**Hand-over after the visit to the palletizing customer**

They stack cartons and coated boards with a robot and want a foam-faced area vacuum gripper: one long suction bar that picks whatever lies under it. Carton sizes change all day, and nobody will mask off the face by hand. We expect to sell 200 a year.

**What it must do**
- Footprint 130 x 1000 mm. Height at most 90 mm with the foam free. Mass at most 9 kg.
- Lift 54 kg of airtight load with the face fully covered, at 400 mbar of vacuum, with a safety factor of 2 and 2 m/s² of lift.
- Hold a 12 kg carton, 300 mm long and as wide as the face, anywhere along it, with the rest of the face open to the air.
- The robot presses the face 5 to 8 mm onto the load.

**What it must fit**
- Three brackets on top, each with four M8 screws, 90 mm apart across and 60 mm along. They are moved between jobs, with screws up to 400 mm from the middle.
- The arm carries compressed air only: 6 bar, dry and filtered, at most 500 Nl/min. There is no vacuum line and no spare cable.
- Supply and blow-off hoses end in G1/4, the vacuum switch in G1/8. They may lead the exhaust away in G1/2 hose.
- The air valve stays open at an emergency stop, and the cell is fenced.

**Surroundings**
The hall is full of carton dust. People work beside the fence, so the exhaust must be quietened. The foam wears, and their own fitters must change it with hand tools without losing anything from inside.

**Price and making**
Middle of the market. We are a small machine shop. This volume bears one simple tool for the main part, but no moulds.

---

## What 54 kg and a half-empty face ask for

Lifting 54 kg at 2 m/s² takes 54 x (9.81 + 2) = 638 N. With a factor of 2 that is 1,276 N, and at 400 mbar (0.04 N/mm²) it needs 31,900 mm² of open suction area. This sets the foam's cells.

The harder case is the 300 mm carton. Most of the face then sucks free air, so each cell must look after itself. The air limit of 500 Nl/min decides how much leakage is affordable.

## Making vacuum where there is only compressed air

| Option | At the brief's limits | Verdict |
|---|---|---|
| Ejector on top of the bar | a 220 mm long housing at one end covers the top to 280 mm from the middle, where brackets must reach 400 | in the brackets' way |
| Single-stage ejector inside | draws roughly what it consumes, so about 500 Nl/min | little to spare: shutting the 95 valves beside a 300 mm carton takes 95 x 0.07 x 60 = 399 |
| Four three-stage cartridges side by side inside | 4 x 105 = 420 Nl/min used, 4 x 360 = 1,440 drawn free | chosen |

The cartridges are bought, 18.9 mm across, and lie flat in a housing 26 mm high. I take 215 Nl/min of suction at 400 mbar as the figure for this class. The supplier must confirm it.

## Keeping the uncovered cells from spoiling the grip

| Option | Leak with 95 cells open | Verdict |
|---|---|---|
| Fixed 1 mm throttles | 0.785 mm² x 0.2 l/s per mm² x 0.8 = 7.5 Nl/min each, 716 in all | over 215: no grip |
| Fixed 0.5 mm throttles | 1.9 each, 179 in all | 36 left for the carton's leaks |
| Switched zones | small | needs cables, and fixes the carton positions |
| A ball check valve per cell | 0.7 each, 67 in all | chosen |

A 5 mm stainless ball lies in a 5.5 mm bore, on a film with a clover-shaped opening. In an uncovered cell about 0.07 l/s lifts it 2.5 mm onto the cone that the drill leaves. All 133 together need 133 x 0.07 x 60 = 560 Nl/min, well under the free suction.

The 2.5 mm throat is drilled 0.4 mm off the seat's centre, so a shut valve leaks through about 0.075 mm². Without that leak a ball shut too early would stay shut. With it, the pressure evens out once the cell is sealed and the ball drops open.

## Cells in the foam

Five rows 22 mm apart and 53 columns 17.5 mm apart, filled alternately, give 133 cells. Each is an oblong of 24 x 14.5 mm, or 303 mm², so 40,280 mm² in all and 1,611 N at 400 mbar. Round 14.5 mm cells would give 165 mm² each and only 37 kg. Oblongs 20 mm long would give 1,303 N, just 2 % over the 1,276 N needed, and squeezed cell walls that bulge inward by 0.1 mm would use that up. At 24 mm they may bulge by 1 mm all round: 22 x 12.5 mm is left, or 241 mm², and 1,285 N in all. Staggering leaves 7 mm of foam between neighbours, and 9 mm stay at the pad's long edges.

## A body that is chamber, valve block and mounting rail

A solid bar of 130 x 60 x 959 mm weighs 20 kg before milling, most of which becomes chips. A folded sheet box has no metal for valves or screws. An extruded profile uses the one tool we may buy, and its section gives:

- two slot-10 T-slots, 90 mm apart, with twelve sliding M8 nuts. Tapped holes would fix the brackets' places.
- five floor ribs, 9 wide and 8.5 high with the floor, for the valve bores.
- four closed channels for the cap screws.
- a slot-6 groove in each side for a sensor bracket.

The floor spans 107 mm between the corner bosses and is 2.5 mm thick between ribs. At the ejector's 750 mbar, taken as simply supported, the moment is 0.075 x 107² / 8 = 107 N·mm per mm and the stress 6 x 107 / 2.5² = 103 MPa. 6063-T6 yields at about 170 MPa. That covers a single pull only. The load returns at every pick, so fatigue at the ribs' 1.2 mm root radii must be worked out before release.

A foam filler takes up about 2.9 l of chamber that would otherwise be emptied at each pick. Grooves over the ribs lead the air past it.

## Three pressures in one box

Supply, vacuum and exhaust meet at the supply cap, so each joint gets the seal that suits it:

- **6 bar** is held at the push-in joints by radial O-rings of 9.5 x 1.5, squeezed by 20 %, and taper plugs close the manifold's drillings. A floating tube takes the air from the cap over the housing to a manifold, which feeds the four cartridges.
- **Vacuum against exhaust** is parted by O-rings of 16.5 x 1.5 on the cartridges and by flat gaskets.
- **Flat gaskets** are 2 mm NBR in a 1.5 mm gap, with metal touching metal beside them. The squeeze is 25 % whatever the screw torque.

The exhaust goes round a baffle in open-cell foam and leaves through two G1/2 ports. No air has to pass through the foam, so dust can't block it. A screen with 1 mm slots guards the cartridges.

The caps are 19 mm thick because a G1/4 fitting needs a flat 19 mm across.

## Pieces, materials and processes

| Piece | Material | Process, and what it asks |
|---|---|---|
| Body | 6063-T6 | extruded, sawn, milled, drilled, anodised; constant section |
| Two caps | 6061-T6 | milled from flat bar, anodised |
| Ejector housing, manifold | 6061-T6 | milled; reamed seats with lead-ins for the O-rings |
| Supply tube | 6061-T6 | turned from drawn tube |
| Silencer lid | 6061-T6 | laser-cut, flat |
| Inlet screen | stainless 304 | laser-cut |
| Gaskets | NBR | cut from 2 mm sheet |
| Retaining film, its tape | PET, acrylic foam tape | laser-cut |
| Pad | closed-cell EPDM foam | laser-cut from 20 mm sheet |
| Filler, silencer | rigid PVC foam, open-cell PU foam | routed |

Bought: cartridges, balls, slot nuts, O-rings, screws, dowels and taper plugs. Nothing needs a mould.

## Putting it together, and changing the foam

1. Build the ejector on the bench: silencer, gasket, lid, screen, cartridges, manifold, tube. Screw it to the supply cap.
2. Slide that unit into the body and tighten four M5 screws.
3. From the far end add the filler and the nuts, then the end cap and the plugs.
4. Turn the gripper over, drop in 133 balls, and roll on the film with its tape.
5. Stick on the pad.

The film has permanent tape (about 20 N/cm in peel) and the pad a removable adhesive (about 2 N/cm). The film stops between the caps while the pad runs on under them. A fitter therefore starts peeling at a cap, where there is no film to lift, and the balls stay in. To reach the ejector he lifts the pad's end, about 2 x 13 = 26 N, and undoes four screws.

## Check against the brief

| Target | Verdict |
|---|---|
| 54 kg, factor 2 | 1,611 / 638 = 2.53 by calculation, with the foam free, and 1,285 / 638 = 2.01 with the cell walls bulged inward by 1 mm. How far they bulge when pressed by 5 to 8 mm isn't known. Before release a squeezed pad must be tested for the factor of 2 and for its seal |
| 12 kg on a 300 mm carton | airtight: met by calculation, if the cartridges give their 215 Nl/min at 400 mbar; at the pad's very end 38 cells are covered, 460 N, 19.5 kg with a factor of 2. On porous board: to be tested |
| 130 x 1000 mm, 90 mm high | met: 130 x 1000 x 81 |
| 9 kg | 7.1 kg is an estimate from a gripper of this footprint and air use, and the pieces add up to about 7.8. Either meets it; to be weighed |
| 500 Nl/min | 420 by the cartridges' rating; to be confirmed |
| Brackets | met: twelve nuts, threads reach 460 mm each way |
| Hose and switch threads | met: G1/4 for supply and blow-off, G1/8 for the switch, two G1/2 for the exhaust |
| 5 to 8 mm of press | 25 to 40 % of the pad's thickness; firmness to be tested |
| Quiet exhaust | to be tested |
| Carton dust | to be tested: the screen guards the cartridges, but dust can clog a valve's 0.075 mm² leak |
| Foam change with hand tools | to be tested on a worn pad |
| Mid-market price | not costed |

**Trade-offs and open points**
- Losing the air drops the load at once. The open valve keeps the grip only at an emergency stop, so the fence alone guards against this. Still open: the customer must say whether it stops a thrown load. If not, the supply needs an air receiver behind a check valve.
- At 5 m/s² sideways and friction 0.5 the payload falls to about 32 kg with the cell walls bulged by 1 mm, and lower still for loads that hang low. We must ask how fast full loads are to move sideways.
- A board leaking more than about 4 Nl/min into one cell shuts that valve, and a valve already shut reopens only over a nearly airtight cell. So the air must come on after the face is pressed down, and the customer's boards must be measured before release. If only a few cells leak more, wider valve bores help, as their balls shut at a higher flow. But all leaks together must stay within the 215 Nl/min that the cartridges draw at 400 mbar; beyond that the vacuum falls, and the payload with it.
- The balls reopen by their weight, so the face must look down.
- Filling 133 bores is handwork on every gripper.

design.py (build123d, millimetres) builds the pieces and their assembly, and ends with product, the parts list, where each made piece names the folder of its shop programs. Its other words: bodies: what moves as one, the first standing still; joins: how the copies of a body hold; joints: a tree, each at 0 in the pose drawn; after: joints that move first; holds_by: the pair that keeps a setting, or hand, or load; stops: copies that meet at the end of a range; order: each copy with the way it comes from, and how far; show: about six seconds of the product at work; part_of: the larger machine; yearly: how many are made in a year; spec: the ratings, loads, sizes and flows of such a product; tools: tool points with their payload.

FILE: design.py
"""Foam area vacuum gripper, 130 x 1000, with ball check valves and a plug-in ejector of four three-stage cartridges."""

from math import cos, radians, sin, sqrt, tan

from build123d import *


# X runs across, Y along, Z up. Heights (_Z) count from the profile's underside.
LENGTH = 1000
WIDTH = 130
LEAD = 0.4  # lead-in chamfer of holes, bores and spigots
CARBIDE_POINT, HSS_POINT, FLAT_POINT = 140, 118, 180  # drill points
SEAL_LEAD, SEAL_LEAD_ANGLE = 0.5, 30  # lead-in of the bores that an O-ring enters
GASKET_T = 2  # all flat gaskets; none of them sees the supply pressure
GASKET_GAP = 1.5  # metal meets metal beside them: 25 % squeeze, and 14 % on sheet that is 0.25 thin
GASKET_W, GASKET_GROOVE_W = 2.5, 4  # the ejector's gaskets, and the grooves that they lie in
GASKET_PLAY = 0.4  # between a cap gasket's edge and what it lies round

# Profile
HEIGHT = 60
TOP_W = 119
SHOULDER_H = 18
CORNER_R = 2.5
WALL = 2.5
CHAMBER_R = 1.2
LIP_R = 0.5
SLOT_X = 45
SLOT_MOUTH, SLOT_LIP, SLOT_W, SLOT_DEEP = 10.2, 4.5, 16, 13.5  # standard profile slot 10, for M8 slot nuts
GROOVE_Z, GROOVE_MOUTH, GROOVE_LIP, GROOVE_W, GROOVE_DEEP = 31, 6.2, 2, 12, 6.5  # standard profile slot 6 in each side: a sensor bracket's hammer nut drops in and turns
RIB_W, RIB_H = 9, 8.5  # floor ribs that hold the valves
BOSS_W, BOSS_H = 11.5, 19.5  # corner bosses round the lower channels
SCREW_CHANNELS = [(side * x, z) for side in (-1, 1) for x, z in ((60, 12.5), (58.5, 51))]  # closed channels for the caps' screws
CHANNEL_D, CHANNEL_THREAD = 3.8, 14  # as extruded; its ends are drilled to the core size and tapped
CAP_DOWELS = [(side * 60, 5) for side in (-1, 1)]  # jig-drilled in solid metal, so the profile's tolerance doesn't move them

# Caps
CAP_T = 19  # also the flat round each port: ISO 16030 asks for 19 at G1/4 and 15 at G1/8
CAP_EDGE_R = 2  # on the sides only; the top stays flat for the fittings' seals
CAP_HOLE_D = 6  # takes up 1 mm of error in the pitch of the extruded screw channels
BODY_L = LENGTH - 2 * (CAP_T + GASKET_GAP)
LANDS = [(0, BOSS_W - WALL, BOSS_H - WALL), (HEIGHT, 10.5, 13)]  # level, width and height of the corner lands that bear on the body
LAND_R = 2
SPIGOT_L, SPIGOT_PLAY, SPIGOT_R = 5, 1.5, 3  # the spigot enters the chamber, keeps the gasket from being sucked in and seats the ejector
SPIGOT_W, SPIGOT_TOP_W = 101, 2 * (SLOT_X - SLOT_W / 2 - WALL - SPIGOT_PLAY)
SPIGOT_Z, SPIGOT_TOP_Z = RIB_H + SPIGOT_PLAY, HEIGHT - WALL - SPIGOT_PLAY
SPIGOT_Y = GASKET_GAP + SPIGOT_L
SEAT_W, SEAT_DEEP = 10, 5.5  # seats of the M5 heads; the outer ones run out at the sides
AIR_X, SENSE_X = 12, -26  # ports in the top face
G12_D, G12_PITCH, G12_CORE = 20.955, 1.814, 19  # ISO 228 G1/2: the exhausts, which can take a hose
G14_D, G14_PITCH, G14_CORE = 13.157, 1.337, 11.8  # ISO 228 G1/4: supply, blow-off
G18_D, G18_PITCH, G18_CORE = 9.728, 0.907, 8.8  # ISO 228 G1/8: gauge or vacuum switch
PORT_THREAD, PORT_DEEP = 12.2, 18
CROSS_Z, CROSS_D = 47.5, 7  # cross holes from the ports to the inner face
EXHAUST_X, EXHAUST_D, EXHAUST_THREAD, EXHAUST_DEEP = 19, 16, 14, 17.5
EXHAUST_SEAL_R = 11  # the ejector gasket's loop round the exhausts and the screws between them

# Cells and check valves
ROWS, ROW_PITCH = 5, 22
COLUMNS, COLUMN_PITCH = 53, 17.5
ROW_X = [(row - ROWS // 2) * ROW_PITCH for row in range(ROWS)]
COLUMN_Y = [(column - COLUMNS // 2) * COLUMN_PITCH for column in range(COLUMNS)]
CELLS = [(x, y) for column, y in enumerate(COLUMN_Y) for row, x in enumerate(ROW_X) if (row + column) % 2 == 0]
PAD_T = 20
CELL_L, CELL_W = 24, 14.5  # the narrowest oblong that can be cut through this foam; its length keeps the factor of 2 with the walls bulged by 1 mm
FILM_T, FILM_L = 0.5, BODY_L - 1  # plain polyester without adhesive; it ends between the caps, so it has no free end to lift
TAPE_T, TAPE_HOLE_D = 0.5, 9  # the tape that bonds the film stays 2 mm clear of every ball
CAP_DROP = TAPE_T + FILM_T  # the caps' undersides lie flush with the film and carry the pad's ends
LOBE_R, LOBE_OFFSET, LOBE_TIP_R = 1.4, 1.55, 0.5  # clover opening under each ball
BALL_D, BALL_LIFT = 5, 2.5
VALVE_D = 5.5  # 0.07 l/s lifts a ball, so 560 Nl/min shut all 133
THROAT_D, THROAT_OFFSET = 2.5, 0.4  # the throat lies off the seat's centre and so leaves a bypass of 0.075 mm2
CLOVER_TIP = LOBE_OFFSET * cos(radians(60)) + sqrt((LOBE_R + LOBE_TIP_R) ** 2 - (LOBE_OFFSET * sin(radians(60))) ** 2) - LOBE_TIP_R
BALL_Z = sqrt((BALL_D / 2) ** 2 - CLOVER_TIP**2) - TAPE_T  # the open ball lies on the clover's three tips
VALVE_DEEP = BALL_Z + BALL_LIFT + BALL_D / 2 / sin(radians(HSS_POINT / 2)) - VALVE_D / 2 / tan(radians(HSS_POINT / 2))

# Ejector cartridges, bought, each along Z with the flow
CARTRIDGE_D, CARTRIDGE_L, CARTRIDGE_LEAD = 18.9, 112, 0.6
STEM_D, STEM_L, STEM_BORE = 11.9, 14, 6  # its inlet, by which it is also pulled out
JET_D, MIXER_D, OUTLET_D = 1.3, 4, 13
STAGE_AT, WAIST_D, WAIST_L, EYE_D = [22, 50, 78], 15, 12, 6  # suction eyes of the three stages
RING_CORD, RING_GROOVE_W = 1.5, 2  # O-rings, all sealing radially and squeezed by a fifth
AIR_RING_BORE, AIR_GROOVE_D, AIR_RING_IN = 9.5, 9.6, 2.5  # on the stems and the supply tube, and its place from their ends
OUTLET_RING_BORE, OUTLET_GROOVE_D, OUTLET_RING_AT = 16.5, 16.6, 105

# Ejector housing: its stations (_AT) count from its inner end toward the cap
HOUSING_W, HOUSING_H, HOUSING_Z = 100, 26, 12  # its underside is one flat face, which slides in over the ribs
HOUSING_TOP_Z, NOZZLE_Z = HOUSING_Z + HOUSING_H, HOUSING_Z + HOUSING_H / 2
CARTRIDGES, CARTRIDGE_PITCH, CARTRIDGE_PLAY = 4, 22, 0.3  # the play is lengthwise; the air presses them onto their seats
NOZZLE_X = [(line - (CARTRIDGES - 1) / 2) * CARTRIDGE_PITCH for line in range(CARTRIDGES)]
PASSAGE_D, NOZZLE_BORE = 20.5, 19  # a cartridge passes through the end wall and seals in the middle wall
REAM_STOCK, REAM_SHORT = 0.2, 0.5  # a reamed seat ends in a short step of its drilled size
POCKET_DEEP, POCKET_R = 23.5, 6.5
END_WALL, MIDDLE_WALL, CAP_WALL = 12, 20, 14
SUCTION_W, SUCTION_L = 88, 84
BOX_W, BOX_L = 80, 90  # silencer box
MIDDLE_WALL_AT = END_WALL + SUCTION_L
HOUSING_L = MIDDLE_WALL_AT + MIDDLE_WALL + BOX_L + CAP_WALL
SUCTION_AT, BOX_AT = END_WALL + SUCTION_L / 2, HOUSING_L - CAP_WALL - BOX_L / 2
NOZZLE_SEAT_DEEP = CARTRIDGE_L + CARTRIDGE_PLAY - MIDDLE_WALL_AT
EXHAUSTS = [(side * EXHAUST_X, NOZZLE_Z) for side in (-1, 1)]
HOUSING_SCREWS = [(0, NOZZLE_Z + rise) for rise in (-6, 6)]
HOUSING_DOWELS = [(side * 40, NOZZLE_Z) for side in (-1, 1)]

# Screen over the suction pocket and lid of the silencer box: both work either way up, and the lid's holes match one way round only
FLANK_X, PLATE_R = 47, 2  # line of their screws in the housing's side walls
SCREEN_T, SCREEN_L = 0.5, 96
SCREEN_SLOT, SCREEN_SLOT_L, SCREEN_PITCH, SCREEN_SLOTS, SCREEN_BANKS, SCREEN_BANK_PITCH = 1, 17, 2, 38, 4, 20
SCREEN_BANK_Y = [(bank - (SCREEN_BANKS - 1) / 2) * SCREEN_BANK_PITCH for bank in range(SCREEN_BANKS)]
SCREEN_SCREWS = [(side * FLANK_X, end * 35) for side in (-1, 1) for end in (-1, 1)]
LID_T, LID_W, LID_L, LID_END_Y = 3, 104, 115, 52.5
LID_SCREWS = [(side * x, y) for x, y in ((CARTRIDGE_PITCH, LID_END_Y), (FLANK_X, 22), (FLANK_X, -22), (31, -LID_END_Y)) for side in (-1, 1)]  # clear of the bores

# Silencer: the exhaust passes between two wings and round a baffle, so no straight line leads out
SILENCER_PLAY, SILENCER_FLOOR = 0.25, 3.5
PLENUM_L, WING_L, WAY_W, BAFFLE_W, BAFFLE_L, BAFFLE_STEM_W, WAY_R = 18, 16, 14, 44, 20, 12, 5.5
WAY_OUT = 12  # the way is open at both ends

# Air manifold and supply tube
MANIFOLD_T, MANIFOLD_Z, RIDGE_W, RIDGE_R = 32, SPIGOT_Z, 20, 6.5  # it reaches lower than the housing and leads it over the ribs
RAMP_H, RAMP_ANGLE = 2.5, 30  # at its nose
MANIFOLD_SCREWS = [(side * 45, NOZZLE_Z + rise) for side in (-1, 1) for rise in (-9, 9)]
SOCKET_D, SOCKET_DEEP, CAP_SOCKET_DEEP = 12, 15, 8  # reamed for the stems and the tube
GALLERY_AT, GALLERY_THREAD, GALLERY_PAST = 21.5, 10, 2  # two cross drillings, closed by R1/8 plugs, link the sockets
GALLERY_L, RISER_L = HOUSING_W / 2 + NOZZLE_X[-1] + GALLERY_PAST, CROSS_Z - MANIFOLD_Z + GALLERY_PAST
SOCKETS = [(x, NOZZLE_Z) for x in NOZZLE_X] + [(AIR_X, CROSS_Z)]
TUBE_D, TUBE_BORE, TUBE_END_L, TUBE_IN_CAP = 12, 7, 16, 7  # its ends are turned to the stems' size
TUBE_L = TUBE_IN_CAP + HOUSING_L + STEM_L

# Filler that cuts the volume to be emptied
FILLER_L, FILLER_PLAY = 692, 0.5
FILLER_SIDE_PLAY = 1  # keeps its square edges out of the chamber's corner radii
FILLER_W = WIDTH - 2 * (BOSS_W + FILLER_SIDE_PLAY)
FILLER_TOP_W = 2 * (SLOT_X - SLOT_W / 2 - WALL - FILLER_SIDE_PLAY)
FILLER_H = HEIGHT - 2 * WALL - FILLER_PLAY
FILLER_SIDE_H = FILLER_H - SLOT_DEEP
FILLER_GROOVES = [(11, 12.5), (6, 18.5)]  # width and depth of the stepped groove over each rib
HEADER_W, HEADER_L, HEADER_R = 60, 16, 9  # notch in each end that links the grooves

# Slot nuts: slot 10, M8, with sprung ball
NUTS, NUT_PITCH = 6, 25.7
NUT_L, NUT_NECK = 25, 9.7
NUT_W, NUT_B, NUT_EDGE, NUT_RIB = 15, 7.5, 5, 1.8
NUT_THREAD, NUT_END, NUT_SINK = 8, 9, 0.6
NUT_BALL, NUT_BALL_AT = 4, 13

# Screws (thread, pitch, core, clearance hole) and dowels
M3, M4, M5 = (3, 0.5, 2.5, 3.4), (4, 0.7, 3.3, 4.5), (5, 0.8, 4.2, 5.5)
LID_THREAD, SCREEN_THREAD, M4_THREAD, TAP_ROOM = 6, 8.5, 10, 2.5  # depth of thread, and of the drilled hole beyond it
DOWEL_D, DOWEL_L = 4, 12
DOWEL_PRESS_D, DOWEL_DRILL_D = 3.98, 3.8  # reamed for the press fit, drilled before reaming
DOWEL_SLIP_D, DOWEL_JIG_D = 4.1, 4.2  # drilled for the slip fit, in the housing and in the body
DOWEL_DEEP, DOWEL_ROOM = 6, 1.5

# Places in the product
BODY_Z = PAD_T + CAP_DROP
EJECTOR_Y = SPIGOT_L + HOUSING_L - BODY_L / 2
SLOT_END = LENGTH / 2 - CAP_T - (GASKET_GAP + GASKET_T) / 2  # the gasket closes the slot here
FILLER_Y = BODY_L / 2 - SPIGOT_L - FILLER_PLAY - FILLER_L / 2  # between the manifold's screws and the end cap
NUT_Y = [SLOT_END - NUT_END - nut * NUT_PITCH for nut in range(NUTS)]


def point_length(d, point):
    return d / 2 / tan(radians(point / 2)) if point < FLAT_POINT else 0


def hole_form(*steps, point=CARBIDE_POINT, lead=LEAD, lead_angle=45):
    """A hole down from z = 0 through (diameter, depth) steps, with a chamfered mouth and the drill's point."""
    mouth, (last_d, last_deep) = steps[0][0] / 2, steps[-1]
    corners, top = [(0, 0), (mouth + lead, 0)], lead / tan(radians(lead_angle))
    for d, deep in steps:
        corners += [(d / 2, -top), (d / 2, -deep)]
        top = deep
    with BuildPart() as form:
        with BuildSketch(Plane.XZ):
            Polygon(*dict.fromkeys(corners), (0, -last_deep - point_length(last_d, point)), align=None)
        revolve(axis=Axis.Z)
    return form.part


def tapped_form(screw, deep, point=CARBIDE_POINT):
    return hole_form((screw[0], deep), (screw[2], deep + TAP_ROOM), point=point)


def dowel_form():
    return hole_form((DOWEL_PRESS_D, DOWEL_DEEP), (DOWEL_DRILL_D, DOWEL_DEEP + DOWEL_ROOM))


def socket_form(d, deep, passage):
    """A reamed, flat-bottomed seat for an O-ring, and the (diameter, depth) passage behind it."""
    return hole_form((d, deep - REAM_SHORT), (d - REAM_STOCK, deep), passage, lead=SEAL_LEAD, lead_angle=SEAL_LEAD_ANGLE)


def on_end(y, facing, spots):
    """Places for holes at (x, z) spots in a face at y that looks toward +Y (1) or -Y (-1)."""
    return [Pos(x, y, z) * Rot(-90 * facing, 0, 0) for x, z in spots]


def from_below(z, spots):
    """Places for holes at (x, y) spots in an underside at z."""
    return [Pos(x, y, z) * Rot(180, 0, 0) for x, y in spots]


def outline_sketch(drop=0, corner=CORNER_R):
    """The outline that body, caps and gaskets share: flat top, curved shoulders."""
    side, knee = WIDTH / 2, HEIGHT - SHOULDER_H
    with BuildSketch() as outline:
        with BuildLine():
            Polyline((-side, knee), (-side, -drop), (side, -drop), (side, knee))
            TangentArc((side, knee), (TOP_W / 2, HEIGHT), tangent=(0, 1))
            Line((TOP_W / 2, HEIGHT), (-TOP_W / 2, HEIGHT))
            TangentArc((-side, knee), (-TOP_W / 2, HEIGHT), tangent=(0, 1))
        make_face()
        if corner:
            levels = outline.vertices().group_by(Axis.Y)
            fillet(levels[0] + levels[-1], corner)
    return outline.sketch


def vacuum_chamber_sketch():
    with BuildSketch() as chamber:
        with Locations((0, HEIGHT / 2)):
            Rectangle(WIDTH - 2 * WALL, HEIGHT - 2 * WALL)
        with Locations([(x, 0) for x in ROW_X]):
            Rectangle(RIB_W, 2 * RIB_H, mode=Mode.SUBTRACT)
        for side in (-1, 1):
            with Locations((side * WIDTH / 2, 0)):
                Rectangle(2 * BOSS_W, 2 * BOSS_H, mode=Mode.SUBTRACT)
            with Locations((side * WIDTH / 2, GROOVE_Z)):
                Rectangle(2 * (GROOVE_DEEP + WALL), GROOVE_W + 2 * WALL, mode=Mode.SUBTRACT)
            with Locations((side * WIDTH / 2, HEIGHT)):
                Rectangle(WIDTH - 2 * SLOT_X + SLOT_W + 2 * WALL, 2 * (SLOT_DEEP + WALL), mode=Mode.SUBTRACT)
        fillet(chamber.vertices(), CHAMBER_R)
    return chamber.sketch


def t_slot_sketch(mouth, lip, width, deep):
    """A T-slot under a face at y = 0."""
    with BuildSketch() as slot:
        Rectangle(mouth, 2 * deep)
        with Locations((0, -(lip + deep) / 2)):
            Rectangle(width, deep - lip)
    return slot.sketch


def profile_sketch():
    with BuildSketch() as profile:
        add(outline_sketch())
        with Locations((-SLOT_X, HEIGHT), (SLOT_X, HEIGHT)):
            add(t_slot_sketch(SLOT_MOUTH, SLOT_LIP, SLOT_W, SLOT_DEEP), mode=Mode.SUBTRACT)
        with Locations([Pos(side * WIDTH / 2, GROOVE_Z) * Rot(0, 0, -90 * side) for side in (-1, 1)]):
            add(t_slot_sketch(GROOVE_MOUTH, GROOVE_LIP, GROOVE_W, GROOVE_DEEP), mode=Mode.SUBTRACT)
        in_slot = lambda v: abs(abs(v.X) - SLOT_X) < SLOT_W / 2 + LIP_R
        in_groove = lambda v: abs(v.Y - GROOVE_Z) < GROOVE_W / 2 + LIP_R
        fillet([v for v in profile.vertices() if in_slot(v) or in_groove(v)], LIP_R)
        add(vacuum_chamber_sketch(), mode=Mode.SUBTRACT)
        with Locations(SCREW_CHANNELS):
            Circle(CHANNEL_D / 2, mode=Mode.SUBTRACT)
    return profile.sketch


def make_body():
    with BuildPart() as body:
        with BuildSketch(Plane.XZ.offset(-BODY_L / 2)):
            add(profile_sketch())
        extrude(amount=BODY_L)
        with Locations(from_below(0, CELLS)):  # valve bores; the drill's cone is the seat
            add(hole_form((VALVE_D, VALVE_DEEP), point=HSS_POINT), mode=Mode.SUBTRACT)
        with Locations([(x, y + THROAT_OFFSET, RIB_H) for x, y in CELLS]):
            Hole(THROAT_D / 2, RIB_H / 2)
        for end in (-1, 1):
            with Locations(on_end(end * BODY_L / 2, end, SCREW_CHANNELS)):
                add(tapped_form(M5, CHANNEL_THREAD, HSS_POINT), mode=Mode.SUBTRACT)
            with Locations(on_end(end * BODY_L / 2, end, CAP_DOWELS)):
                add(hole_form((DOWEL_JIG_D, DOWEL_DEEP + DOWEL_ROOM), point=HSS_POINT), mode=Mode.SUBTRACT)
    return body.part


def screw_seats_sketch():
    """Seats of the four corner screws, open to the sides."""
    with BuildSketch() as seats:
        for x, z in SCREW_CHANNELS:
            with Locations((x + (SEAT_W if x > 0 else -SEAT_W), z)):
                SlotCenterToCenter(2 * SEAT_W, SEAT_W)
    return seats.sketch


def spigot_sketch(grow=0):
    with BuildSketch() as spigot:
        with Locations((0, SPIGOT_Z)):
            Rectangle(SPIGOT_W, SPIGOT_TOP_Z - SPIGOT_Z - SLOT_DEEP, align=(Align.CENTER, Align.MIN))
            Rectangle(SPIGOT_TOP_W, SPIGOT_TOP_Z - SPIGOT_Z, align=(Align.CENTER, Align.MIN))
        fillet(spigot.vertices(), SPIGOT_R)
        if grow:
            offset(amount=grow)
    return spigot.sketch


def gasket_seat_sketch(drop=0, play=0):
    """A cap's outline without its spigot and its four corner lands."""
    with BuildSketch() as seat:
        add(outline_sketch(drop))
        add(spigot_sketch(play), mode=Mode.SUBTRACT)
        for z, width, height in LANDS:
            with Locations((-WIDTH / 2, z), (WIDTH / 2, z)):
                RectangleRounded(2 * (width + play), 2 * (height + play), LAND_R + play, mode=Mode.SUBTRACT)
    return seat.sketch


def make_end_cap():
    """Its gasket lies on y = 0, and lands and spigot stand above that. Both ports open into the vacuum chamber."""
    with BuildPart() as cap:
        with BuildSketch(Plane.XZ.offset(-GASKET_GAP)):
            add(outline_sketch(CAP_DROP, corner=0))
        extrude(amount=GASKET_GAP + CAP_T)
        fillet(cap.faces().sort_by(Axis.Y)[0].edges().filter_by(Axis.X, reverse=True), CAP_EDGE_R)
        with BuildSketch(Plane.XZ.offset(-GASKET_GAP)):
            add(outline_sketch(CAP_DROP))
        extrude(amount=GASKET_GAP + CAP_T, mode=Mode.INTERSECT)
        with BuildSketch(Plane.XZ):
            add(gasket_seat_sketch(CAP_DROP))
        extrude(amount=-GASKET_GAP, mode=Mode.SUBTRACT)
        with BuildSketch(Plane.XZ):
            add(spigot_sketch())
        extrude(amount=-SPIGOT_Y)
        chamfer(cap.faces().sort_by(Axis.Y)[-1].edges(), LEAD)
        with BuildSketch(Plane.XZ.offset(CAP_T)):
            add(screw_seats_sketch())
        extrude(amount=-SEAT_DEEP, mode=Mode.SUBTRACT)
        with Locations(on_end(GASKET_GAP, 1, SCREW_CHANNELS)):
            Hole(CAP_HOLE_D / 2)
        with Locations(on_end(GASKET_GAP, 1, CAP_DOWELS)):
            add(dowel_form(), mode=Mode.SUBTRACT)
        for x, thread, core in ((AIR_X, G14_D, G14_CORE), (SENSE_X, G18_D, G18_CORE)):
            with Locations((x, -CAP_T / 2, HEIGHT)):
                add(hole_form((thread, PORT_THREAD), (core, PORT_DEEP)), mode=Mode.SUBTRACT)
            with Locations(on_end(SPIGOT_Y, 1, [(x, CROSS_Z)])):
                add(hole_form((CROSS_D, SPIGOT_Y + CAP_T / 2)), mode=Mode.SUBTRACT)
    return cap.part


def exhaust_loop_sketch(width):
    """A loop round the exhausts and the screws between them."""
    with BuildSketch() as loop:
        with Locations((0, NOZZLE_Z)):
            SlotCenterToCenter(2 * EXHAUST_X, 2 * EXHAUST_SEAL_R + width)
            SlotCenterToCenter(2 * EXHAUST_X, 2 * EXHAUST_SEAL_R - width, mode=Mode.SUBTRACT)
    return loop.sketch


def make_supply_cap():
    """The end cap with the ejector's exhausts, seal groove, screws and dowels; its G1/4 port feeds the supply tube."""
    with BuildPart() as cap:
        add(make_end_cap())
        with BuildSketch(Plane.XZ.offset(-SPIGOT_Y)):
            add(exhaust_loop_sketch(GASKET_GROOVE_W))
            with Locations((0, NOZZLE_Z)):  # a relief inside the seal, so that no skin stands between the screw holes and the groove
                Rectangle(GASKET_GROOVE_W, 2 * EXHAUST_SEAL_R)
        extrude(amount=GASKET_GAP, mode=Mode.SUBTRACT)
        with Locations(on_end(SPIGOT_Y, 1, [(AIR_X, CROSS_Z)])):
            add(socket_form(SOCKET_D, CAP_SOCKET_DEEP, (CROSS_D, SPIGOT_Y + CAP_T / 2)), mode=Mode.SUBTRACT)
        with Locations(on_end(-CAP_T, -1, EXHAUSTS)):
            add(hole_form((G12_D, EXHAUST_THREAD), (G12_CORE, EXHAUST_DEEP), (EXHAUST_D, CAP_T + SPIGOT_Y)), mode=Mode.SUBTRACT)
        with Locations(on_end(-CAP_T, -1, HOUSING_SCREWS)):
            add(hole_form((SEAT_W, SEAT_DEEP), (M5[3], CAP_T + SPIGOT_Y)), mode=Mode.SUBTRACT)
        with Locations(on_end(SPIGOT_Y, 1, HOUSING_DOWELS)):
            add(dowel_form(), mode=Mode.SUBTRACT)
    return cap.part


def make_cap_gasket():
    """A frame that seals the chamber at either end; screws and dowels pass outside it."""
    with BuildPart() as gasket:
        extrude(gasket_seat_sketch(play=GASKET_PLAY), amount=GASKET_T)
    return gasket.part


def make_ejector_gasket():
    """Keeps the exhaust from the vacuum where the housing meets the cap."""
    with BuildPart() as gasket:
        extrude(exhaust_loop_sketch(GASKET_W), amount=GASKET_T)
    return gasket.part


def clover_sketch():
    with BuildSketch() as clover:
        Circle(LOBE_OFFSET / 2)
        with PolarLocations(LOBE_OFFSET, 3):
            Circle(LOBE_R)
        fillet([v for v in clover.vertices() if v.center().length < LOBE_OFFSET], LOBE_TIP_R)
    return clover.sketch


def tape_hole_sketch():
    with BuildSketch() as hole:
        Circle(TAPE_HOLE_D / 2)
    return hole.sketch


def make_film_tape():
    """Permanent double-sided tape between body and film. It seals each valve from the next."""
    with BuildPart() as tape:
        with BuildSketch():
            Rectangle(WIDTH, FILM_L)
            with Locations(CELLS):
                add(tape_hole_sketch(), mode=Mode.SUBTRACT)
        extrude(amount=TAPE_T)
    return tape.part


def make_retaining_film():
    """The balls rest on its bare clover tips."""
    with BuildPart() as film:
        with BuildSketch():
            Rectangle(WIDTH, FILM_L)
            with Locations(CELLS):
                add(clover_sketch(), mode=Mode.SUBTRACT)
        extrude(amount=FILM_T)
    return film.part


def cell_sketch():
    with BuildSketch() as cell:
        SlotOverall(CELL_L, CELL_W)
    return cell.sketch


def make_foam_pad():
    with BuildPart() as pad:
        with BuildSketch():
            Rectangle(WIDTH, LENGTH)
            with Locations(CELLS):
                add(cell_sketch(), mode=Mode.SUBTRACT)
        extrude(amount=PAD_T)
    return pad.part


def headers_sketch():
    with BuildSketch() as headers:
        with Locations((0, -FILLER_L / 2), (0, FILLER_L / 2)):
            RectangleRounded(HEADER_W, 2 * HEADER_L, HEADER_R)
    return headers.sketch


def make_filler_insert():
    """Stands on the chamber's floor between the ribs; its grooves lead the air from the valves to the ejector."""
    with BuildPart() as filler:
        with BuildSketch(Plane.XZ.offset(-FILLER_L / 2)):
            Rectangle(FILLER_W, FILLER_SIDE_H, align=(Align.CENTER, Align.MIN))
            Rectangle(FILLER_TOP_W, FILLER_H, align=(Align.CENTER, Align.MIN))
            with Locations([(x, 0) for x in ROW_X]):
                for width, deep in FILLER_GROOVES:
                    Rectangle(width, 2 * deep, mode=Mode.SUBTRACT)
        extrude(amount=FILLER_L)
        extrude(headers_sketch(), amount=FILLER_H, mode=Mode.SUBTRACT)
    return filler.part


def box_sketch(grow=0):
    """The plan of the silencer box, about its middle."""
    with BuildSketch() as box:
        RectangleRounded(BOX_W + 2 * grow, BOX_L + 2 * grow, POCKET_R + grow)
    return box.sketch


def on_top(at, spots):
    """Places in the housing's top face for spots that count from a station."""
    return [(x, y - at, HOUSING_TOP_Z) for x, y in spots]


def make_ejector_housing():
    """Its inner end, where the cartridges go in, lies on y = 0. They cross the suction pocket and blow into the silencer box."""
    nozzles = [(x, NOZZLE_Z) for x in NOZZLE_X]
    with BuildPart() as housing:
        with Locations((0, 0, HOUSING_Z)):
            Box(HOUSING_W, HOUSING_L, HOUSING_H, align=(Align.CENTER, Align.MAX, Align.MIN))
        with BuildSketch(Plane.XY.offset(HOUSING_TOP_Z)):
            with Locations((0, -SUCTION_AT)):
                RectangleRounded(SUCTION_W, SUCTION_L, POCKET_R)
            with Locations((0, -BOX_AT)):
                add(box_sketch())
        extrude(amount=-POCKET_DEEP, mode=Mode.SUBTRACT)
        with BuildSketch(Plane.XY.offset(HOUSING_TOP_Z)):
            with Locations((0, -BOX_AT)):
                add(box_sketch(GASKET_GROOVE_W))
        extrude(amount=-GASKET_GAP, mode=Mode.SUBTRACT)
        with Locations(on_end(0, 1, nozzles)):
            Hole(PASSAGE_D / 2, MIDDLE_WALL_AT)
        with Locations(on_end(-MIDDLE_WALL_AT, 1, nozzles)):
            add(socket_form(NOZZLE_BORE, NOZZLE_SEAT_DEEP, (OUTLET_D, MIDDLE_WALL + POCKET_R)), mode=Mode.SUBTRACT)
        with Locations(on_end(0, 1, MANIFOLD_SCREWS)):
            add(tapped_form(M4, M4_THREAD), mode=Mode.SUBTRACT)
        with Locations(on_end(-HOUSING_L, -1, EXHAUSTS)):
            add(hole_form((EXHAUST_D, CAP_WALL + TAP_ROOM)), mode=Mode.SUBTRACT)
        with Locations(on_end(-HOUSING_L, -1, HOUSING_SCREWS)):
            add(hole_form((M5[0], CAP_WALL + TAP_ROOM)), mode=Mode.SUBTRACT)
        with Locations(on_end(-HOUSING_L, -1, HOUSING_DOWELS)):
            add(hole_form((DOWEL_SLIP_D, DOWEL_DEEP + DOWEL_ROOM)), mode=Mode.SUBTRACT)
        with Locations(on_top(SUCTION_AT, SCREEN_SCREWS)):
            add(tapped_form(M3, SCREEN_THREAD), mode=Mode.SUBTRACT)
        with Locations(on_top(BOX_AT, LID_SCREWS)):
            add(tapped_form(M3, LID_THREAD), mode=Mode.SUBTRACT)
    return housing.part


def manifold_sketch():
    with BuildSketch() as manifold:
        with Locations((0, MANIFOLD_Z)):
            Rectangle(HOUSING_W, HOUSING_TOP_Z - MANIFOLD_Z, align=(Align.CENTER, Align.MIN))
        with Locations((AIR_X, MANIFOLD_Z)):
            Rectangle(RIDGE_W, SPIGOT_TOP_Z - MANIFOLD_Z, align=(Align.CENTER, Align.MIN))
        low, shoulder, top = manifold.vertices().group_by(Axis.Y)
        fillet(shoulder.sort_by(Axis.X)[1:3], RIDGE_R)
        fillet([v for v in manifold.vertices() if abs(v.X) > FLANK_X or v.Y > CROSS_Z], PLATE_R)
    return manifold.sketch


def gallery_mouths():
    """Where the gallery enters the manifold's side, and the riser its underside."""
    return [Pos(HOUSING_W / 2, NOZZLE_Z, -GALLERY_AT) * Rot(0, 90, 0), Pos(AIR_X, MANIFOLD_Z, -GALLERY_AT) * Rot(90, 0, 0)]


def make_air_manifold():
    """It bears on the housing at z = 0. It shares out the air and keeps cartridges and tube in."""
    ramp_l = RAMP_H / tan(radians(RAMP_ANGLE))
    with BuildPart() as manifold:
        extrude(manifold_sketch(), amount=-MANIFOLD_T)
        with BuildSketch(Plane.YZ):
            Polygon((MANIFOLD_Z, -MANIFOLD_T), (MANIFOLD_Z + RAMP_H, -MANIFOLD_T), (MANIFOLD_Z, ramp_l - MANIFOLD_T), align=None)
        extrude(amount=HOUSING_W, both=True, mode=Mode.SUBTRACT)
        with Locations(SOCKETS):
            add(socket_form(SOCKET_D, SOCKET_DEEP, (CROSS_D, GALLERY_AT)), mode=Mode.SUBTRACT)
        with Locations(MANIFOLD_SCREWS):
            Hole(M4[3] / 2)
        for mouth, deep in zip(gallery_mouths(), (GALLERY_L, RISER_L)):
            with Locations(mouth):
                add(hole_form((G18_D, GALLERY_THREAD), (G18_CORE, deep), point=HSS_POINT), mode=Mode.SUBTRACT)
    return manifold.part


def groove_profile(at, d, root_d):
    start, end = at - RING_GROOVE_W / 2, at + RING_GROOVE_W / 2
    return [(d / 2, start), (root_d / 2, start), (root_d / 2, end), (d / 2, end)]


def stem_profile(tip):
    """(radius, z) of an end that enters a socket: chamfer, land and O-ring groove."""
    return [(STEM_D / 2 - LEAD, tip), (STEM_D / 2, tip + LEAD), *groove_profile(tip + AIR_RING_IN, STEM_D, AIR_GROOVE_D)]


def make_supply_tube():
    """It leads the air from the cap to the manifold, and floats between their sockets."""
    end = [(TUBE_BORE / 2, 0), *stem_profile(0), (STEM_D / 2, TUBE_END_L), (TUBE_D / 2, TUBE_END_L + LEAD)]
    with BuildPart() as tube:
        with BuildSketch(Plane.XZ):
            Polygon(*end, *[(r, TUBE_L - z) for r, z in reversed(end)], align=None)
        revolve(axis=Axis.Z)
    return tube.part


def make_ejector_cartridge():
    """Its shoulder lies at z = 0. The unlike ends let it go in one way only."""
    r = CARTRIDGE_D / 2
    outside = [*stem_profile(-STEM_L), (STEM_D / 2, 0), (r, 0)]
    for at in STAGE_AT:
        outside += [(r, at - WAIST_L / 2), (WAIST_D / 2, at - WAIST_L / 2), (WAIST_D / 2, at + WAIST_L / 2), (r, at + WAIST_L / 2)]
    outside += [*groove_profile(OUTLET_RING_AT, CARTRIDGE_D, OUTLET_GROOVE_D), (r, CARTRIDGE_L - CARTRIDGE_LEAD), (r - CARTRIDGE_LEAD, CARTRIDGE_L)]
    jet = STAGE_AT[0] - WAIST_L / 2
    passage = [(OUTLET_D / 2, CARTRIDGE_L), (MIXER_D / 2, jet), (JET_D / 2, jet), (STEM_BORE / 2, 0), (STEM_BORE / 2, -STEM_L)]
    with BuildPart() as cartridge:
        with BuildSketch(Plane.XZ):
            Polygon(*outside, *passage, align=None)
        revolve(axis=Axis.Z)
        with Locations([Pos(0, 0, at) * turn for at in STAGE_AT for turn in (Rot(90, 0, 0), Rot(0, 90, 0))]):
            Cylinder(EYE_D / 2, CARTRIDGE_D, mode=Mode.SUBTRACT)
    return cartridge.part


def plate_sketch(width, length, screws):
    with BuildSketch() as plate:
        RectangleRounded(width, length, PLATE_R)
        with Locations(screws):
            Circle(M3[3] / 2, mode=Mode.SUBTRACT)
    return plate.sketch


def screen_slot_sketch():
    with BuildSketch() as slot:
        SlotOverall(SCREEN_SLOT_L, SCREEN_SLOT, rotation=90)
    return slot.sketch


def make_inlet_screen():
    with BuildPart() as screen:
        with BuildSketch():
            add(plate_sketch(HOUSING_W, SCREEN_L, SCREEN_SCREWS))
            with Locations([(0, y) for y in SCREEN_BANK_Y]), GridLocations(SCREEN_PITCH, 0, SCREEN_SLOTS, 1):
                add(screen_slot_sketch(), mode=Mode.SUBTRACT)
        extrude(amount=SCREEN_T)
    return screen.part


def make_silencer_lid():
    with BuildPart() as lid:
        extrude(plate_sketch(LID_W, LID_L, LID_SCREWS), amount=LID_T)
    return lid.part


def make_exhaust_gasket():
    """A frame under the lid. The vacuum draws it outward, against the wall of its rebate."""
    outer = GASKET_GROOVE_W - GASKET_PLAY
    with BuildPart() as gasket:
        with BuildSketch():
            add(box_sketch(outer))
            add(box_sketch(outer - GASKET_W), mode=Mode.SUBTRACT)
        extrude(amount=GASKET_T)
    return gasket.part


def exhaust_way_sketch():
    """From the cartridges at +Y: a plenum, the gap between the wings, two ways round the baffle, and a room before each exhaust."""
    wings = BOX_L / 2 - PLENUM_L
    cross = wings - WING_L
    rooms, out = cross - WAY_W - BAFFLE_L, -BOX_L / 2 - WAY_OUT
    room_w = BOX_W / 2 + WAY_OUT - BAFFLE_STEM_W / 2
    below = (Align.CENTER, Align.MAX)
    with BuildSketch() as way:
        with Locations((0, wings)):
            RectangleRounded(BOX_W + 2 * WAY_OUT, PLENUM_L + WAY_OUT, WAY_R, align=(Align.CENTER, Align.MIN))
            Rectangle(2 * WAY_W, WING_L, align=below)
        with Locations((0, cross)):
            RectangleRounded(BAFFLE_W + 2 * WAY_W, WAY_W, WAY_R, align=below)
        with Locations([(side * (BAFFLE_W + WAY_W) / 2, cross) for side in (-1, 1)]):
            RectangleRounded(WAY_W, cross - out, WAY_R, align=below)
        with Locations([(side * (BAFFLE_STEM_W + room_w) / 2, rooms) for side in (-1, 1)]):
            RectangleRounded(room_w, rooms - out, WAY_R, align=below)
    return way.sketch


def make_silencer():
    """A block of open-cell foam that fills the box. No air has to pass through the foam, so dust doesn't clog it."""
    with BuildPart() as silencer:
        extrude(box_sketch(-SILENCER_PLAY), amount=POCKET_DEEP)
        with BuildSketch(Plane.XY.offset(SILENCER_FLOOR)):
            add(exhaust_way_sketch())
        extrude(amount=POCKET_DEEP, mode=Mode.SUBTRACT)
    return silencer.part


def make_slot_nut():
    """Its shoulders bear under the slot's lips at z = 0; the sprung ball on the slot's floor keeps it where it is set."""
    low = NUT_W / 2 - (NUT_B - NUT_EDGE)
    half = [(NUT_NECK / 2, NUT_RIB), (NUT_NECK / 2, 0), (NUT_W / 2, 0), (NUT_W / 2, -NUT_EDGE), (low, -NUT_B)]
    with BuildPart() as nut:
        with BuildSketch(Plane.XZ.offset(-NUT_END)):
            Polygon(*[(-x, z) for x, z in half], *half[::-1], align=None)
        extrude(amount=NUT_L)
        with Locations((0, -NUT_BALL_AT, NUT_BALL / 2 + SLOT_LIP - SLOT_DEEP)):
            Sphere(NUT_BALL / 2)
        with Locations((0, 0, NUT_RIB)):
            CounterSinkHole(NUT_THREAD / 2, NUT_THREAD / 2 + NUT_SINK, counter_sink_angle=90)
    return nut.part


def make_valve_ball():
    with BuildPart() as ball:
        Sphere(BALL_D / 2)
    return ball.part


def o_ring(bore):
    with BuildPart() as ring:
        Torus((bore + RING_CORD) / 2, RING_CORD / 2)
    return ring.part


def make_supply_o_ring():
    return o_ring(AIR_RING_BORE)


def make_outlet_o_ring():
    return o_ring(OUTLET_RING_BORE)


def make_dowel():
    with BuildPart() as dowel:
        Cylinder(DOWEL_D / 2, DOWEL_L, align=(Align.CENTER, Align.CENTER, Align.MIN))
        chamfer(dowel.edges().filter_by(GeomType.CIRCLE), LEAD)
    return dowel.part


def socket_screw(d, length, head_d, key):
    """ISO 4762."""
    with BuildPart() as screw:
        Cylinder(head_d / 2, d, align=(Align.CENTER, Align.CENTER, Align.MIN))
        Cylinder(d / 2, length, align=(Align.CENTER, Align.CENTER, Align.MAX))
        rims = screw.edges().filter_by(GeomType.CIRCLE).sort_by(Axis.Z)
        chamfer([rims[0], rims[-1]], d / 10)
        with BuildSketch(Plane.XY.offset(d)):
            RegularPolygon(key / 2, 6, major_radius=False)
        extrude(amount=-0.55 * d, mode=Mode.SUBTRACT)
    return screw.part


def make_cap_screw():
    return socket_screw(M5[0], length=25, head_d=8.5, key=4)


def make_ejector_screw():
    return socket_screw(M5[0], length=30, head_d=8.5, key=4)


def make_manifold_screw():
    return socket_screw(M4[0], length=40, head_d=7, key=3)


def make_plate_screw(length=8, head_d=5.7, head_h=1.65, key=2):
    """ISO 7380 M3."""
    with BuildPart() as screw:
        with BuildSketch(Plane.XZ):
            with BuildLine():
                Polyline((0.6 * key, head_h), (0, head_h), (0, -length), (M3[2] / 2, -length), (M3[0] / 2, M3[1] / 2 - length), (M3[0] / 2, 0), (head_d / 2, 0), (head_d / 2, M3[1] / 2))
                RadiusArc((0.6 * key, head_h), (head_d / 2, M3[1] / 2), head_d / 2)
            make_face()
        revolve(axis=Axis.Z)
        with BuildSketch(Plane.XY.offset(head_h)):
            RegularPolygon(key / 2, 6, major_radius=False)
        extrude(amount=-key / 2, mode=Mode.SUBTRACT)
    return screw.part


def taper_plug(d, pitch, length, key):
    """DIN 906; its 1:16 taper thread is drawn plain, at the major diameter."""
    with BuildPart() as plug:
        Cylinder(d / 2, length, align=(Align.CENTER, Align.CENTER, Align.MAX))
        chamfer(plug.edges().filter_by(GeomType.CIRCLE), 0.6 * pitch)
        with BuildSketch():
            RegularPolygon(key / 2, 6, major_radius=False)
        extrude(amount=-length / 2, mode=Mode.SUBTRACT)
    return plug.part


def make_sensing_plug():
    return taper_plug(G18_D, G18_PITCH, length=8, key=5)


def make_gallery_plug():
    return make_sensing_plug()


def make_blow_off_plug():
    return taper_plug(G14_D, G14_PITCH, length=10, key=7)

if __name__ == "__main__":
    body = Pos(0, 0, BODY_Z)
    near_cap = body * Pos(0, CAP_T - LENGTH / 2, 0)
    far_cap = Rot(0, 0, 180) * near_cap
    ejector = body * Pos(0, EJECTOR_Y, 0)
    downstream = Rot(90, 0, 0)  # turns a piece's Z toward the supply cap
    manifold = ejector * downstream
    sunk = (GASKET_GAP + GASKET_T) / 2  # gaskets are drawn at their free thickness
    lines = [ejector * Pos(x, -CARTRIDGE_PLAY, NOZZLE_Z) * downstream for x in NOZZLE_X]
    tube = ejector * Pos(AIR_X, STEM_L, CROSS_Z) * downstream
    box = ejector * Pos(0, -BOX_AT, HOUSING_TOP_Z)
    suction = ejector * Pos(0, -SUCTION_AT, HOUSING_TOP_Z)

    gasket, nut, ball, dowel, cartridge = make_cap_gasket(), make_slot_nut(), make_valve_ball(), make_dowel(), make_ejector_cartridge()
    supply_ring, outlet_ring, plug, gallery_plug = make_supply_o_ring(), make_outlet_o_ring(), make_sensing_plug(), make_gallery_plug()
    cap_screw, ejector_screw, manifold_screw, plate_screw = make_cap_screw(), make_ejector_screw(), make_manifold_screw(), make_plate_screw()

    assembly = Compound(children=[
        body * make_body(),  # Body-1
        near_cap * make_supply_cap(),  # Supply cap-1
        far_cap * make_end_cap(),  # End cap-1
        *[cap * Pos(0, sunk, 0) * downstream * gasket for cap in (near_cap, far_cap)],  # Cap gasket
        near_cap * Pos(0, SPIGOT_L + sunk, 0) * downstream * make_ejector_gasket(),  # Ejector gasket-1
        *[cap * place * cap_screw for cap in (near_cap, far_cap) for place in on_end(SEAT_DEEP - CAP_T, -1, SCREW_CHANNELS)],  # Cap screw
        *[near_cap * place * ejector_screw for place in on_end(SEAT_DEEP - CAP_T, -1, HOUSING_SCREWS)],  # Ejector screw
        *[cap * place * dowel for cap in (near_cap, far_cap) for place in on_end(GASKET_GAP - DOWEL_DEEP, 1, CAP_DOWELS)],  # Dowel
        *[near_cap * place * dowel for place in on_end(SPIGOT_Y - DOWEL_DEEP, 1, HOUSING_DOWELS)],  # Dowel
        *[cap * Pos(SENSE_X, -CAP_T / 2, HEIGHT) * plug for cap in (near_cap, far_cap)],  # Sensing plug
        far_cap * Pos(AIR_X, -CAP_T / 2, HEIGHT) * make_blow_off_plug(),  # Blow-off plug-1
        *[body * Pos(x, y, HEIGHT - SLOT_LIP) * nut for x in (-SLOT_X, SLOT_X) for y in NUT_Y],  # Slot nut
        *[body * Pos(x, y, BALL_Z) * ball for x, y in CELLS],  # Valve ball
        Pos(0, 0, PAD_T + FILM_T) * make_film_tape(),  # Film tape-1
        Pos(0, 0, PAD_T) * make_retaining_film(),  # Retaining film-1
        make_foam_pad(),  # Foam pad-1
        body * Pos(0, FILLER_Y, WALL) * make_filler_insert(),  # Filler insert-1
        ejector * make_ejector_housing(),  # Ejector housing-1
        manifold * make_air_manifold(),  # Air manifold-1
        *[manifold * mouth * gallery_plug for mouth in gallery_mouths()],  # Gallery plug
        *[manifold * place * manifold_screw for place in from_below(-MANIFOLD_T, MANIFOLD_SCREWS)],  # Manifold screw
        *[line * cartridge for line in lines],  # Ejector cartridge
        tube * make_supply_tube(),  # Supply tube-1
        *[line * Pos(0, 0, AIR_RING_IN - STEM_L) * supply_ring for line in lines],  # Supply O-ring
        *[tube * Pos(0, 0, at) * supply_ring for at in (AIR_RING_IN, TUBE_L - AIR_RING_IN)],  # Supply O-ring
        *[line * Pos(0, 0, OUTLET_RING_AT) * outlet_ring for line in lines],  # Outlet O-ring
        box * Pos(0, 0, -POCKET_DEEP) * make_silencer(),  # Silencer-1
        box * Pos(0, 0, -sunk) * make_exhaust_gasket(),  # Exhaust gasket-1
        box * make_silencer_lid(),  # Silencer lid-1
        suction * make_inlet_screen(),  # Inlet screen-1
        *[box * Pos(x, y, LID_T) * plate_screw for x, y in LID_SCREWS],  # Plate screw
        *[suction * Pos(x, y, SCREEN_T) * plate_screw for x, y in SCREEN_SCREWS],  # Plate screw
    ])


def copies(piece, first, last):
    return [f"{piece}-{number}" for number in range(first, last + 1)]


def put(names, way, travel):
    return {"put": names if isinstance(names, list) else [names], "from": way, "travel": travel}


UP, DOWN, NEAR, FAR = [0, 0, 1], [0, 0, -1], [0, -1, 0], [0, 1, 0]
LINES = range(1, CARTRIDGES + 1)
VALVES = range(1, len(CELLS) + 1)
NUT_PLACES = [(side * NUTS + place + 1, x, place) for side, x in enumerate((-SLOT_X, SLOT_X)) for place in range(NUTS)]  # number, slot, place from the far end
NUT_GAP = NUT_PITCH - NUT_L
NUT_TRAVEL = [2 * SLOT_END - NUTS * NUT_L - place * NUT_GAP for place in range(NUTS)]  # toward the supply cap, with the nuts ahead pushed home
BRACKET_Y = [330, 270, 30, -30, -270, -330]  # where three brackets take the nuts
OUTER_VALVES = [number for number, (x, y) in zip(VALVES, CELLS) if abs(y) > LENGTH / 4]
INNER_VALVES = [number for number in VALVES if number not in OUTER_VALVES]
MIDDLE_VALVE = f"valve {len(CELLS) // 2 + 1}"
EXHAUST = [EXHAUST_X, 2 - LENGTH / 2, BODY_Z + NOZZLE_Z]
R18_PLUG = {"bought": "taper screw plug DIN906 R1/8, steel, hexagon socket 5", "material": "mild steel S235", "finish": "blackened steel", "grams": 3.6,
            "threads": [{"male": True, "d": G18_D, "pitch": G18_PITCH, "taper": "1:16", "from": [0, 0, 0], "to": [0, 0, -8]}]}
SUPPLY_BAR, VACUUM_BAR = 6, 0.75
# The payload holds with all 403 cm2 of cells covered, at 400 mbar, with a safety factor of 2 and 2 m/s2 of lift.
# The host derates it for faster moves: 32 kg at 5 m/s2 sideways with friction 0.5, and less for a load that hangs low.
PAYLOAD_KG = 54


def pick(uncovered):
    """One cycle: the suction shuts the uncovered valves, the load is held, and the blow-off lets it go."""
    return [
        {"move": {f"valve {number}": BALL_LIFT for number in uncovered}, "seconds": 0.9},
        {"move": {f"valve {number}": 0 for number in uncovered}, "seconds": 0.5},
    ]


# Supply: no electrics. 6 bar, 420 Nl/min enter the supply cap's G1/4 port from the host's valve,
# which is normally open so that an emergency stop keeps the grip; a loss of air drops the load, so the cell is guarded.
# The four cartridges draw 1,440 Nl/min free and 215 at 400 mbar, and reach 750 mbar of vacuum.
# At 400 mbar a shut valve leaks 0.7 Nl/min: 46 with half the pad uncovered and up to 67 under a 300 mm carton,
# which leaves 148 Nl/min or more for the leaks of board and foam.
# The host's vacuum switch and blow-off line take the places of the three plugs in the caps.
product = {
    "name": "Foam area vacuum gripper 130 x 1000 with check valves and ejector",
    "yearly": 200,
    "part_of": "palletizing robot",
    "pieces": {
        "Body": {"folder": "body", "material": "aluminium 6063-T6", "finish": "anodised aluminium"},
        "Supply cap": {"folder": "supply_cap", "material": "aluminium 6061-T6", "finish": "#1f4c96 anodised aluminium"},
        "End cap": {"folder": "end_cap", "material": "aluminium 6061-T6", "finish": "#1f4c96 anodised aluminium"},
        "Cap gasket": {"folder": "cap_gasket", "material": "rubber NBR", "finish": "black rubber"},
        "Ejector gasket": {"folder": "ejector_gasket", "material": "rubber NBR", "finish": "black rubber"},
        "Film tape": {"folder": "film_tape", "material": "foam", "finish": "black foam"},  # double-sided closed-cell acrylic foam tape
        "Retaining film": {"folder": "retaining_film", "material": "PET", "finish": "black plastic"},
        "Foam pad": {"folder": "foam_pad", "material": "foam", "finish": "black foam"},  # soft closed-cell EPDM
        "Filler insert": {"folder": "filler_insert", "material": "foam", "finish": "light grey foam"},  # rigid closed-cell PVC foam
        "Ejector housing": {"folder": "ejector_housing", "material": "aluminium 6061-T6", "finish": "aluminium"},
        "Air manifold": {"folder": "air_manifold", "material": "aluminium 6061-T6", "finish": "aluminium"},
        "Supply tube": {"folder": "supply_tube", "material": "aluminium 6061-T6", "finish": "aluminium"},
        "Exhaust gasket": {"folder": "exhaust_gasket", "material": "rubber NBR", "finish": "black rubber"},
        "Silencer lid": {"folder": "silencer_lid", "material": "aluminium 6061-T6", "finish": "aluminium"},
        "Inlet screen": {"folder": "inlet_screen", "material": "stainless steel 304", "finish": "stainless steel"},
        "Silencer": {"folder": "silencer", "material": "foam", "finish": "dark grey foam"},  # firm open-cell polyurethane
        "Ejector cartridge": {"bought": "three-stage vacuum ejector cartridge with flaps, 19 mm, 105 Nl/min at 6 bar, 360 Nl/min free suction, 75 kPa",
                              "material": "PA6-GF30", "finish": "dark grey plastic", "grams": 25},
        "Slot nut": {"bought": "T-slot nut for profile, slot 10, M8 x 25 long, with sprung ball, steel", "material": "mild steel", "finish": "zinc steel", "grams": 20,
                     "threads": [{"male": False, "d": NUT_THREAD, "pitch": 1.25, "from": [0, 0, NUT_RIB], "to": [0, 0, -NUT_B]}]},
        "Valve ball": {"bought": "BALL 5", "material": "stainless steel 304", "finish": "stainless steel"},
        "Supply O-ring": {"bought": "ORING 9.5x1.5", "material": "rubber NBR"},
        "Outlet O-ring": {"bought": "ORING 16.5x1.5", "material": "rubber NBR"},
        "Dowel": {"bought": "ISO2338 4x12"},
        "Cap screw": {"bought": "ISO4762 M5x25", "finish": "zinc steel"},
        "Ejector screw": {"bought": "ISO4762 M5x30", "finish": "zinc steel"},
        "Manifold screw": {"bought": "ISO4762 M4x40", "finish": "zinc steel"},
        "Plate screw": {"bought": "ISO7380 M3x8", "finish": "zinc steel"},
        "Sensing plug": R18_PLUG,
        "Gallery plug": R18_PLUG,
        "Blow-off plug": {"bought": "taper screw plug DIN906 R1/4, steel, hexagon socket 7", "material": "mild steel S235", "finish": "blackened steel", "grams": 8.1,
                          "threads": [{"male": True, "d": G14_D, "pitch": G14_PITCH, "taper": "1:16", "from": [0, 0, 0], "to": [0, 0, -10]}]},
    },
    "bodies": {
        "frame": ["Body-1"],
        **{f"nut {number}": [f"Slot nut-{number}"] for number, x, place in NUT_PLACES},
        **{f"ball {number}": [f"Valve ball-{number}"] for number in VALVES},
    },
    "joins": [
        ["Film tape-1", "Body-1", "glue"],  # permanent acrylic adhesive on both faces, 20 N/cm in peel
        ["Retaining film-1", "Film tape-1", "glue"],
        # The pad has a removable adhesive, 2 N/cm in peel: it comes off the film when worn, and its end lifts off a cap for service
        *[["Foam pad-1", face, "glue"] for face in ("Retaining film-1", "Supply cap-1", "End cap-1")],
        *[[f"Dowel-{number}", seat, "press"] for number, seat in enumerate(2 * ["Supply cap-1"] + 2 * ["End cap-1"] + 2 * ["Supply cap-1"], 1)],
    ],
    "joints": [
        *[{"name": f"nut {number}", "type": "slide", "on": "frame", "moves": f"nut {number}", "at": [x, NUT_Y[place], BODY_Z + HEIGHT - SLOT_LIP], "axis": NEAR,
           "range": [0, NUT_TRAVEL[place]], "holds_by": [f"Slot nut-{number}", "Body-1"],
           "after": {f"nut {number - place + ahead}": NUT_TRAVEL[ahead] for ahead in range(NUTS - 1, place, -1)}} for number, x, place in NUT_PLACES],
        *[{"name": f"valve {number}", "type": "slide", "on": "frame", "moves": f"ball {number}", "at": [x, y, BODY_Z + BALL_Z], "axis": UP,
           "range": [0, BALL_LIFT], "holds_by": "load"} for number, (x, y) in zip(VALVES, CELLS)],
    ],
    "stops": [
        *[{"joint": f"valve {number}", "at": at, "between": [f"Valve ball-{number}", seat]} for number in VALVES for at, seat in ((0, "Retaining film-1"), (BALL_LIFT, "Body-1"))],
        *[{"joint": f"nut {number}", "at": 0, "between": [f"Slot nut-{number}", "Cap gasket-2"]} for number, x, place in NUT_PLACES if place == 0],
        *[{"joint": f"nut {number}", "at": NUT_TRAVEL[place], "between": [f"Slot nut-{number}", "Cap gasket-1"]} for number, x, place in NUT_PLACES if place == NUTS - 1],
    ],
    "tools": [{"on": "Foam pad-1", "at": [0, 0, 0], "payload_kg": PAYLOAD_KG}],
    "order": [
        {"put": ["Body-1"]},
        *[{"group": f"cartridge {line}", "steps": [
            {"put": [f"Ejector cartridge-{line}"]}, put(f"Supply O-ring-{line}", FAR, 10), put(f"Outlet O-ring-{line}", NEAR, 15),
        ]} for line in LINES],
        {"group": "tube", "steps": [{"put": ["Supply tube-1"]}, put(f"Supply O-ring-{CARTRIDGES + 1}", FAR, 10), put(f"Supply O-ring-{CARTRIDGES + 2}", NEAR, 10)]},
        {"group": "manifold", "steps": [{"put": ["Air manifold-1"]}, put("Gallery plug-1", [1, 0, 0], 15), put("Gallery plug-2", DOWN, 15)]},
        {"group": "ejector", "steps": [
            {"put": ["Ejector housing-1"]},
            put("Silencer-1", UP, 30),
            put("Exhaust gasket-1", UP, 10),
            put(["Silencer lid-1", "Inlet screen-1"], UP, 10),
            put(copies("Plate screw", 1, len(LID_SCREWS) + len(SCREEN_SCREWS)), UP, 20),
            *[put(f"@cartridge {line}", FAR, CARTRIDGE_L + 10) for line in LINES],
            put("@manifold", FAR, 25),
            put(copies("Manifold screw", 1, len(MANIFOLD_SCREWS)), FAR, 50),
            put("@tube", NEAR, TUBE_L),
        ]},
        {"group": "supply end", "steps": [
            {"put": ["Supply cap-1"]},
            put(copies("Dowel", 1, 2) + copies("Dowel", 5, 6), FAR, 20),
            put(["Cap gasket-1", "Ejector gasket-1"], FAR, 20),
            put("@ejector", FAR, 20),
            put(copies("Ejector screw", 1, 2), NEAR, 40),
        ]},
        put("@supply end", NEAR, HOUSING_L + MANIFOLD_T + 20),
        put(copies("Cap screw", 1, 4), NEAR, 35),
        put("Filler insert-1", FAR, FILLER_L + 10),
        *[put([f"Slot nut-{place + 1}", f"Slot nut-{NUTS + place + 1}"], FAR, (place + 2) * NUT_PITCH) for place in reversed(range(NUTS))],
        {"group": "far end", "steps": [{"put": ["End cap-1"]}, put(copies("Dowel", 3, 4), NEAR, 20), put("Cap gasket-2", NEAR, 20)]},
        put("@far end", FAR, 20),
        put(copies("Cap screw", 5, 8), FAR, 35),
        put(["Sensing plug-1", "Sensing plug-2", "Blow-off plug-1"], UP, 20),
        put(copies("Valve ball", 1, len(CELLS)), DOWN, 15),  # from here on the gripper lies on its back
        {"group": "film", "steps": [{"put": ["Retaining film-1"]}, put("Film tape-1", UP, 15)]},
        put("@film", DOWN, 15),
        put("Foam pad-1", DOWN, 15),
    ],
    "show": [
        {"move": {f"nut {number}": NUT_Y[place] - BRACKET_Y[place] for number, x, place in NUT_PLACES}, "seconds": 1.8},  # the nuts are set for the brackets
        *pick(OUTER_VALVES),  # one carton under the middle of the pad
        *pick(INNER_VALVES),  # a carton under each end
        {"move": {f"nut {number}": 0 for number, x, place in NUT_PLACES}, "seconds": 1.4},
    ],
    "spec": {
        "size": [LENGTH, WIDTH, None],
        "mates": [["Supply cap-1", "G1/4"], ["Supply cap-1", "G1/8"], ["Supply cap-1", "G1/2"], ["End cap-1", "G1/4"], ["End cap-1", "G1/8"], ["Slot nut-1", "M8"]],
        "loads": [
            {"on": "Body-1", "newtons": round(PAYLOAD_KG * (9.81 + 2)), "way": DOWN},
            {"in": "Air manifold-1", "bar": SUPPLY_BAR},
            {"in": "Body-1", "bar": VACUUM_BAR},
        ],
        "flows": [
            {"of": "air", "bar": SUPPLY_BAR, "in": [AIR_X, (CAP_T - LENGTH) / 2, BODY_Z + HEIGHT - 2], "out": EXHAUST},
            # Suction: its bar is a vacuum, and a shut valve still leaks through its bypass
            {"of": "air", "bar": VACUUM_BAR, "in": [*CELLS[len(CELLS) // 2], 2], "out": EXHAUST, "open": {MIDDLE_VALVE: 0}, "shut": {MIDDLE_VALVE: BALL_LIFT}},
        ],
        "grams": 7100,
    },
}
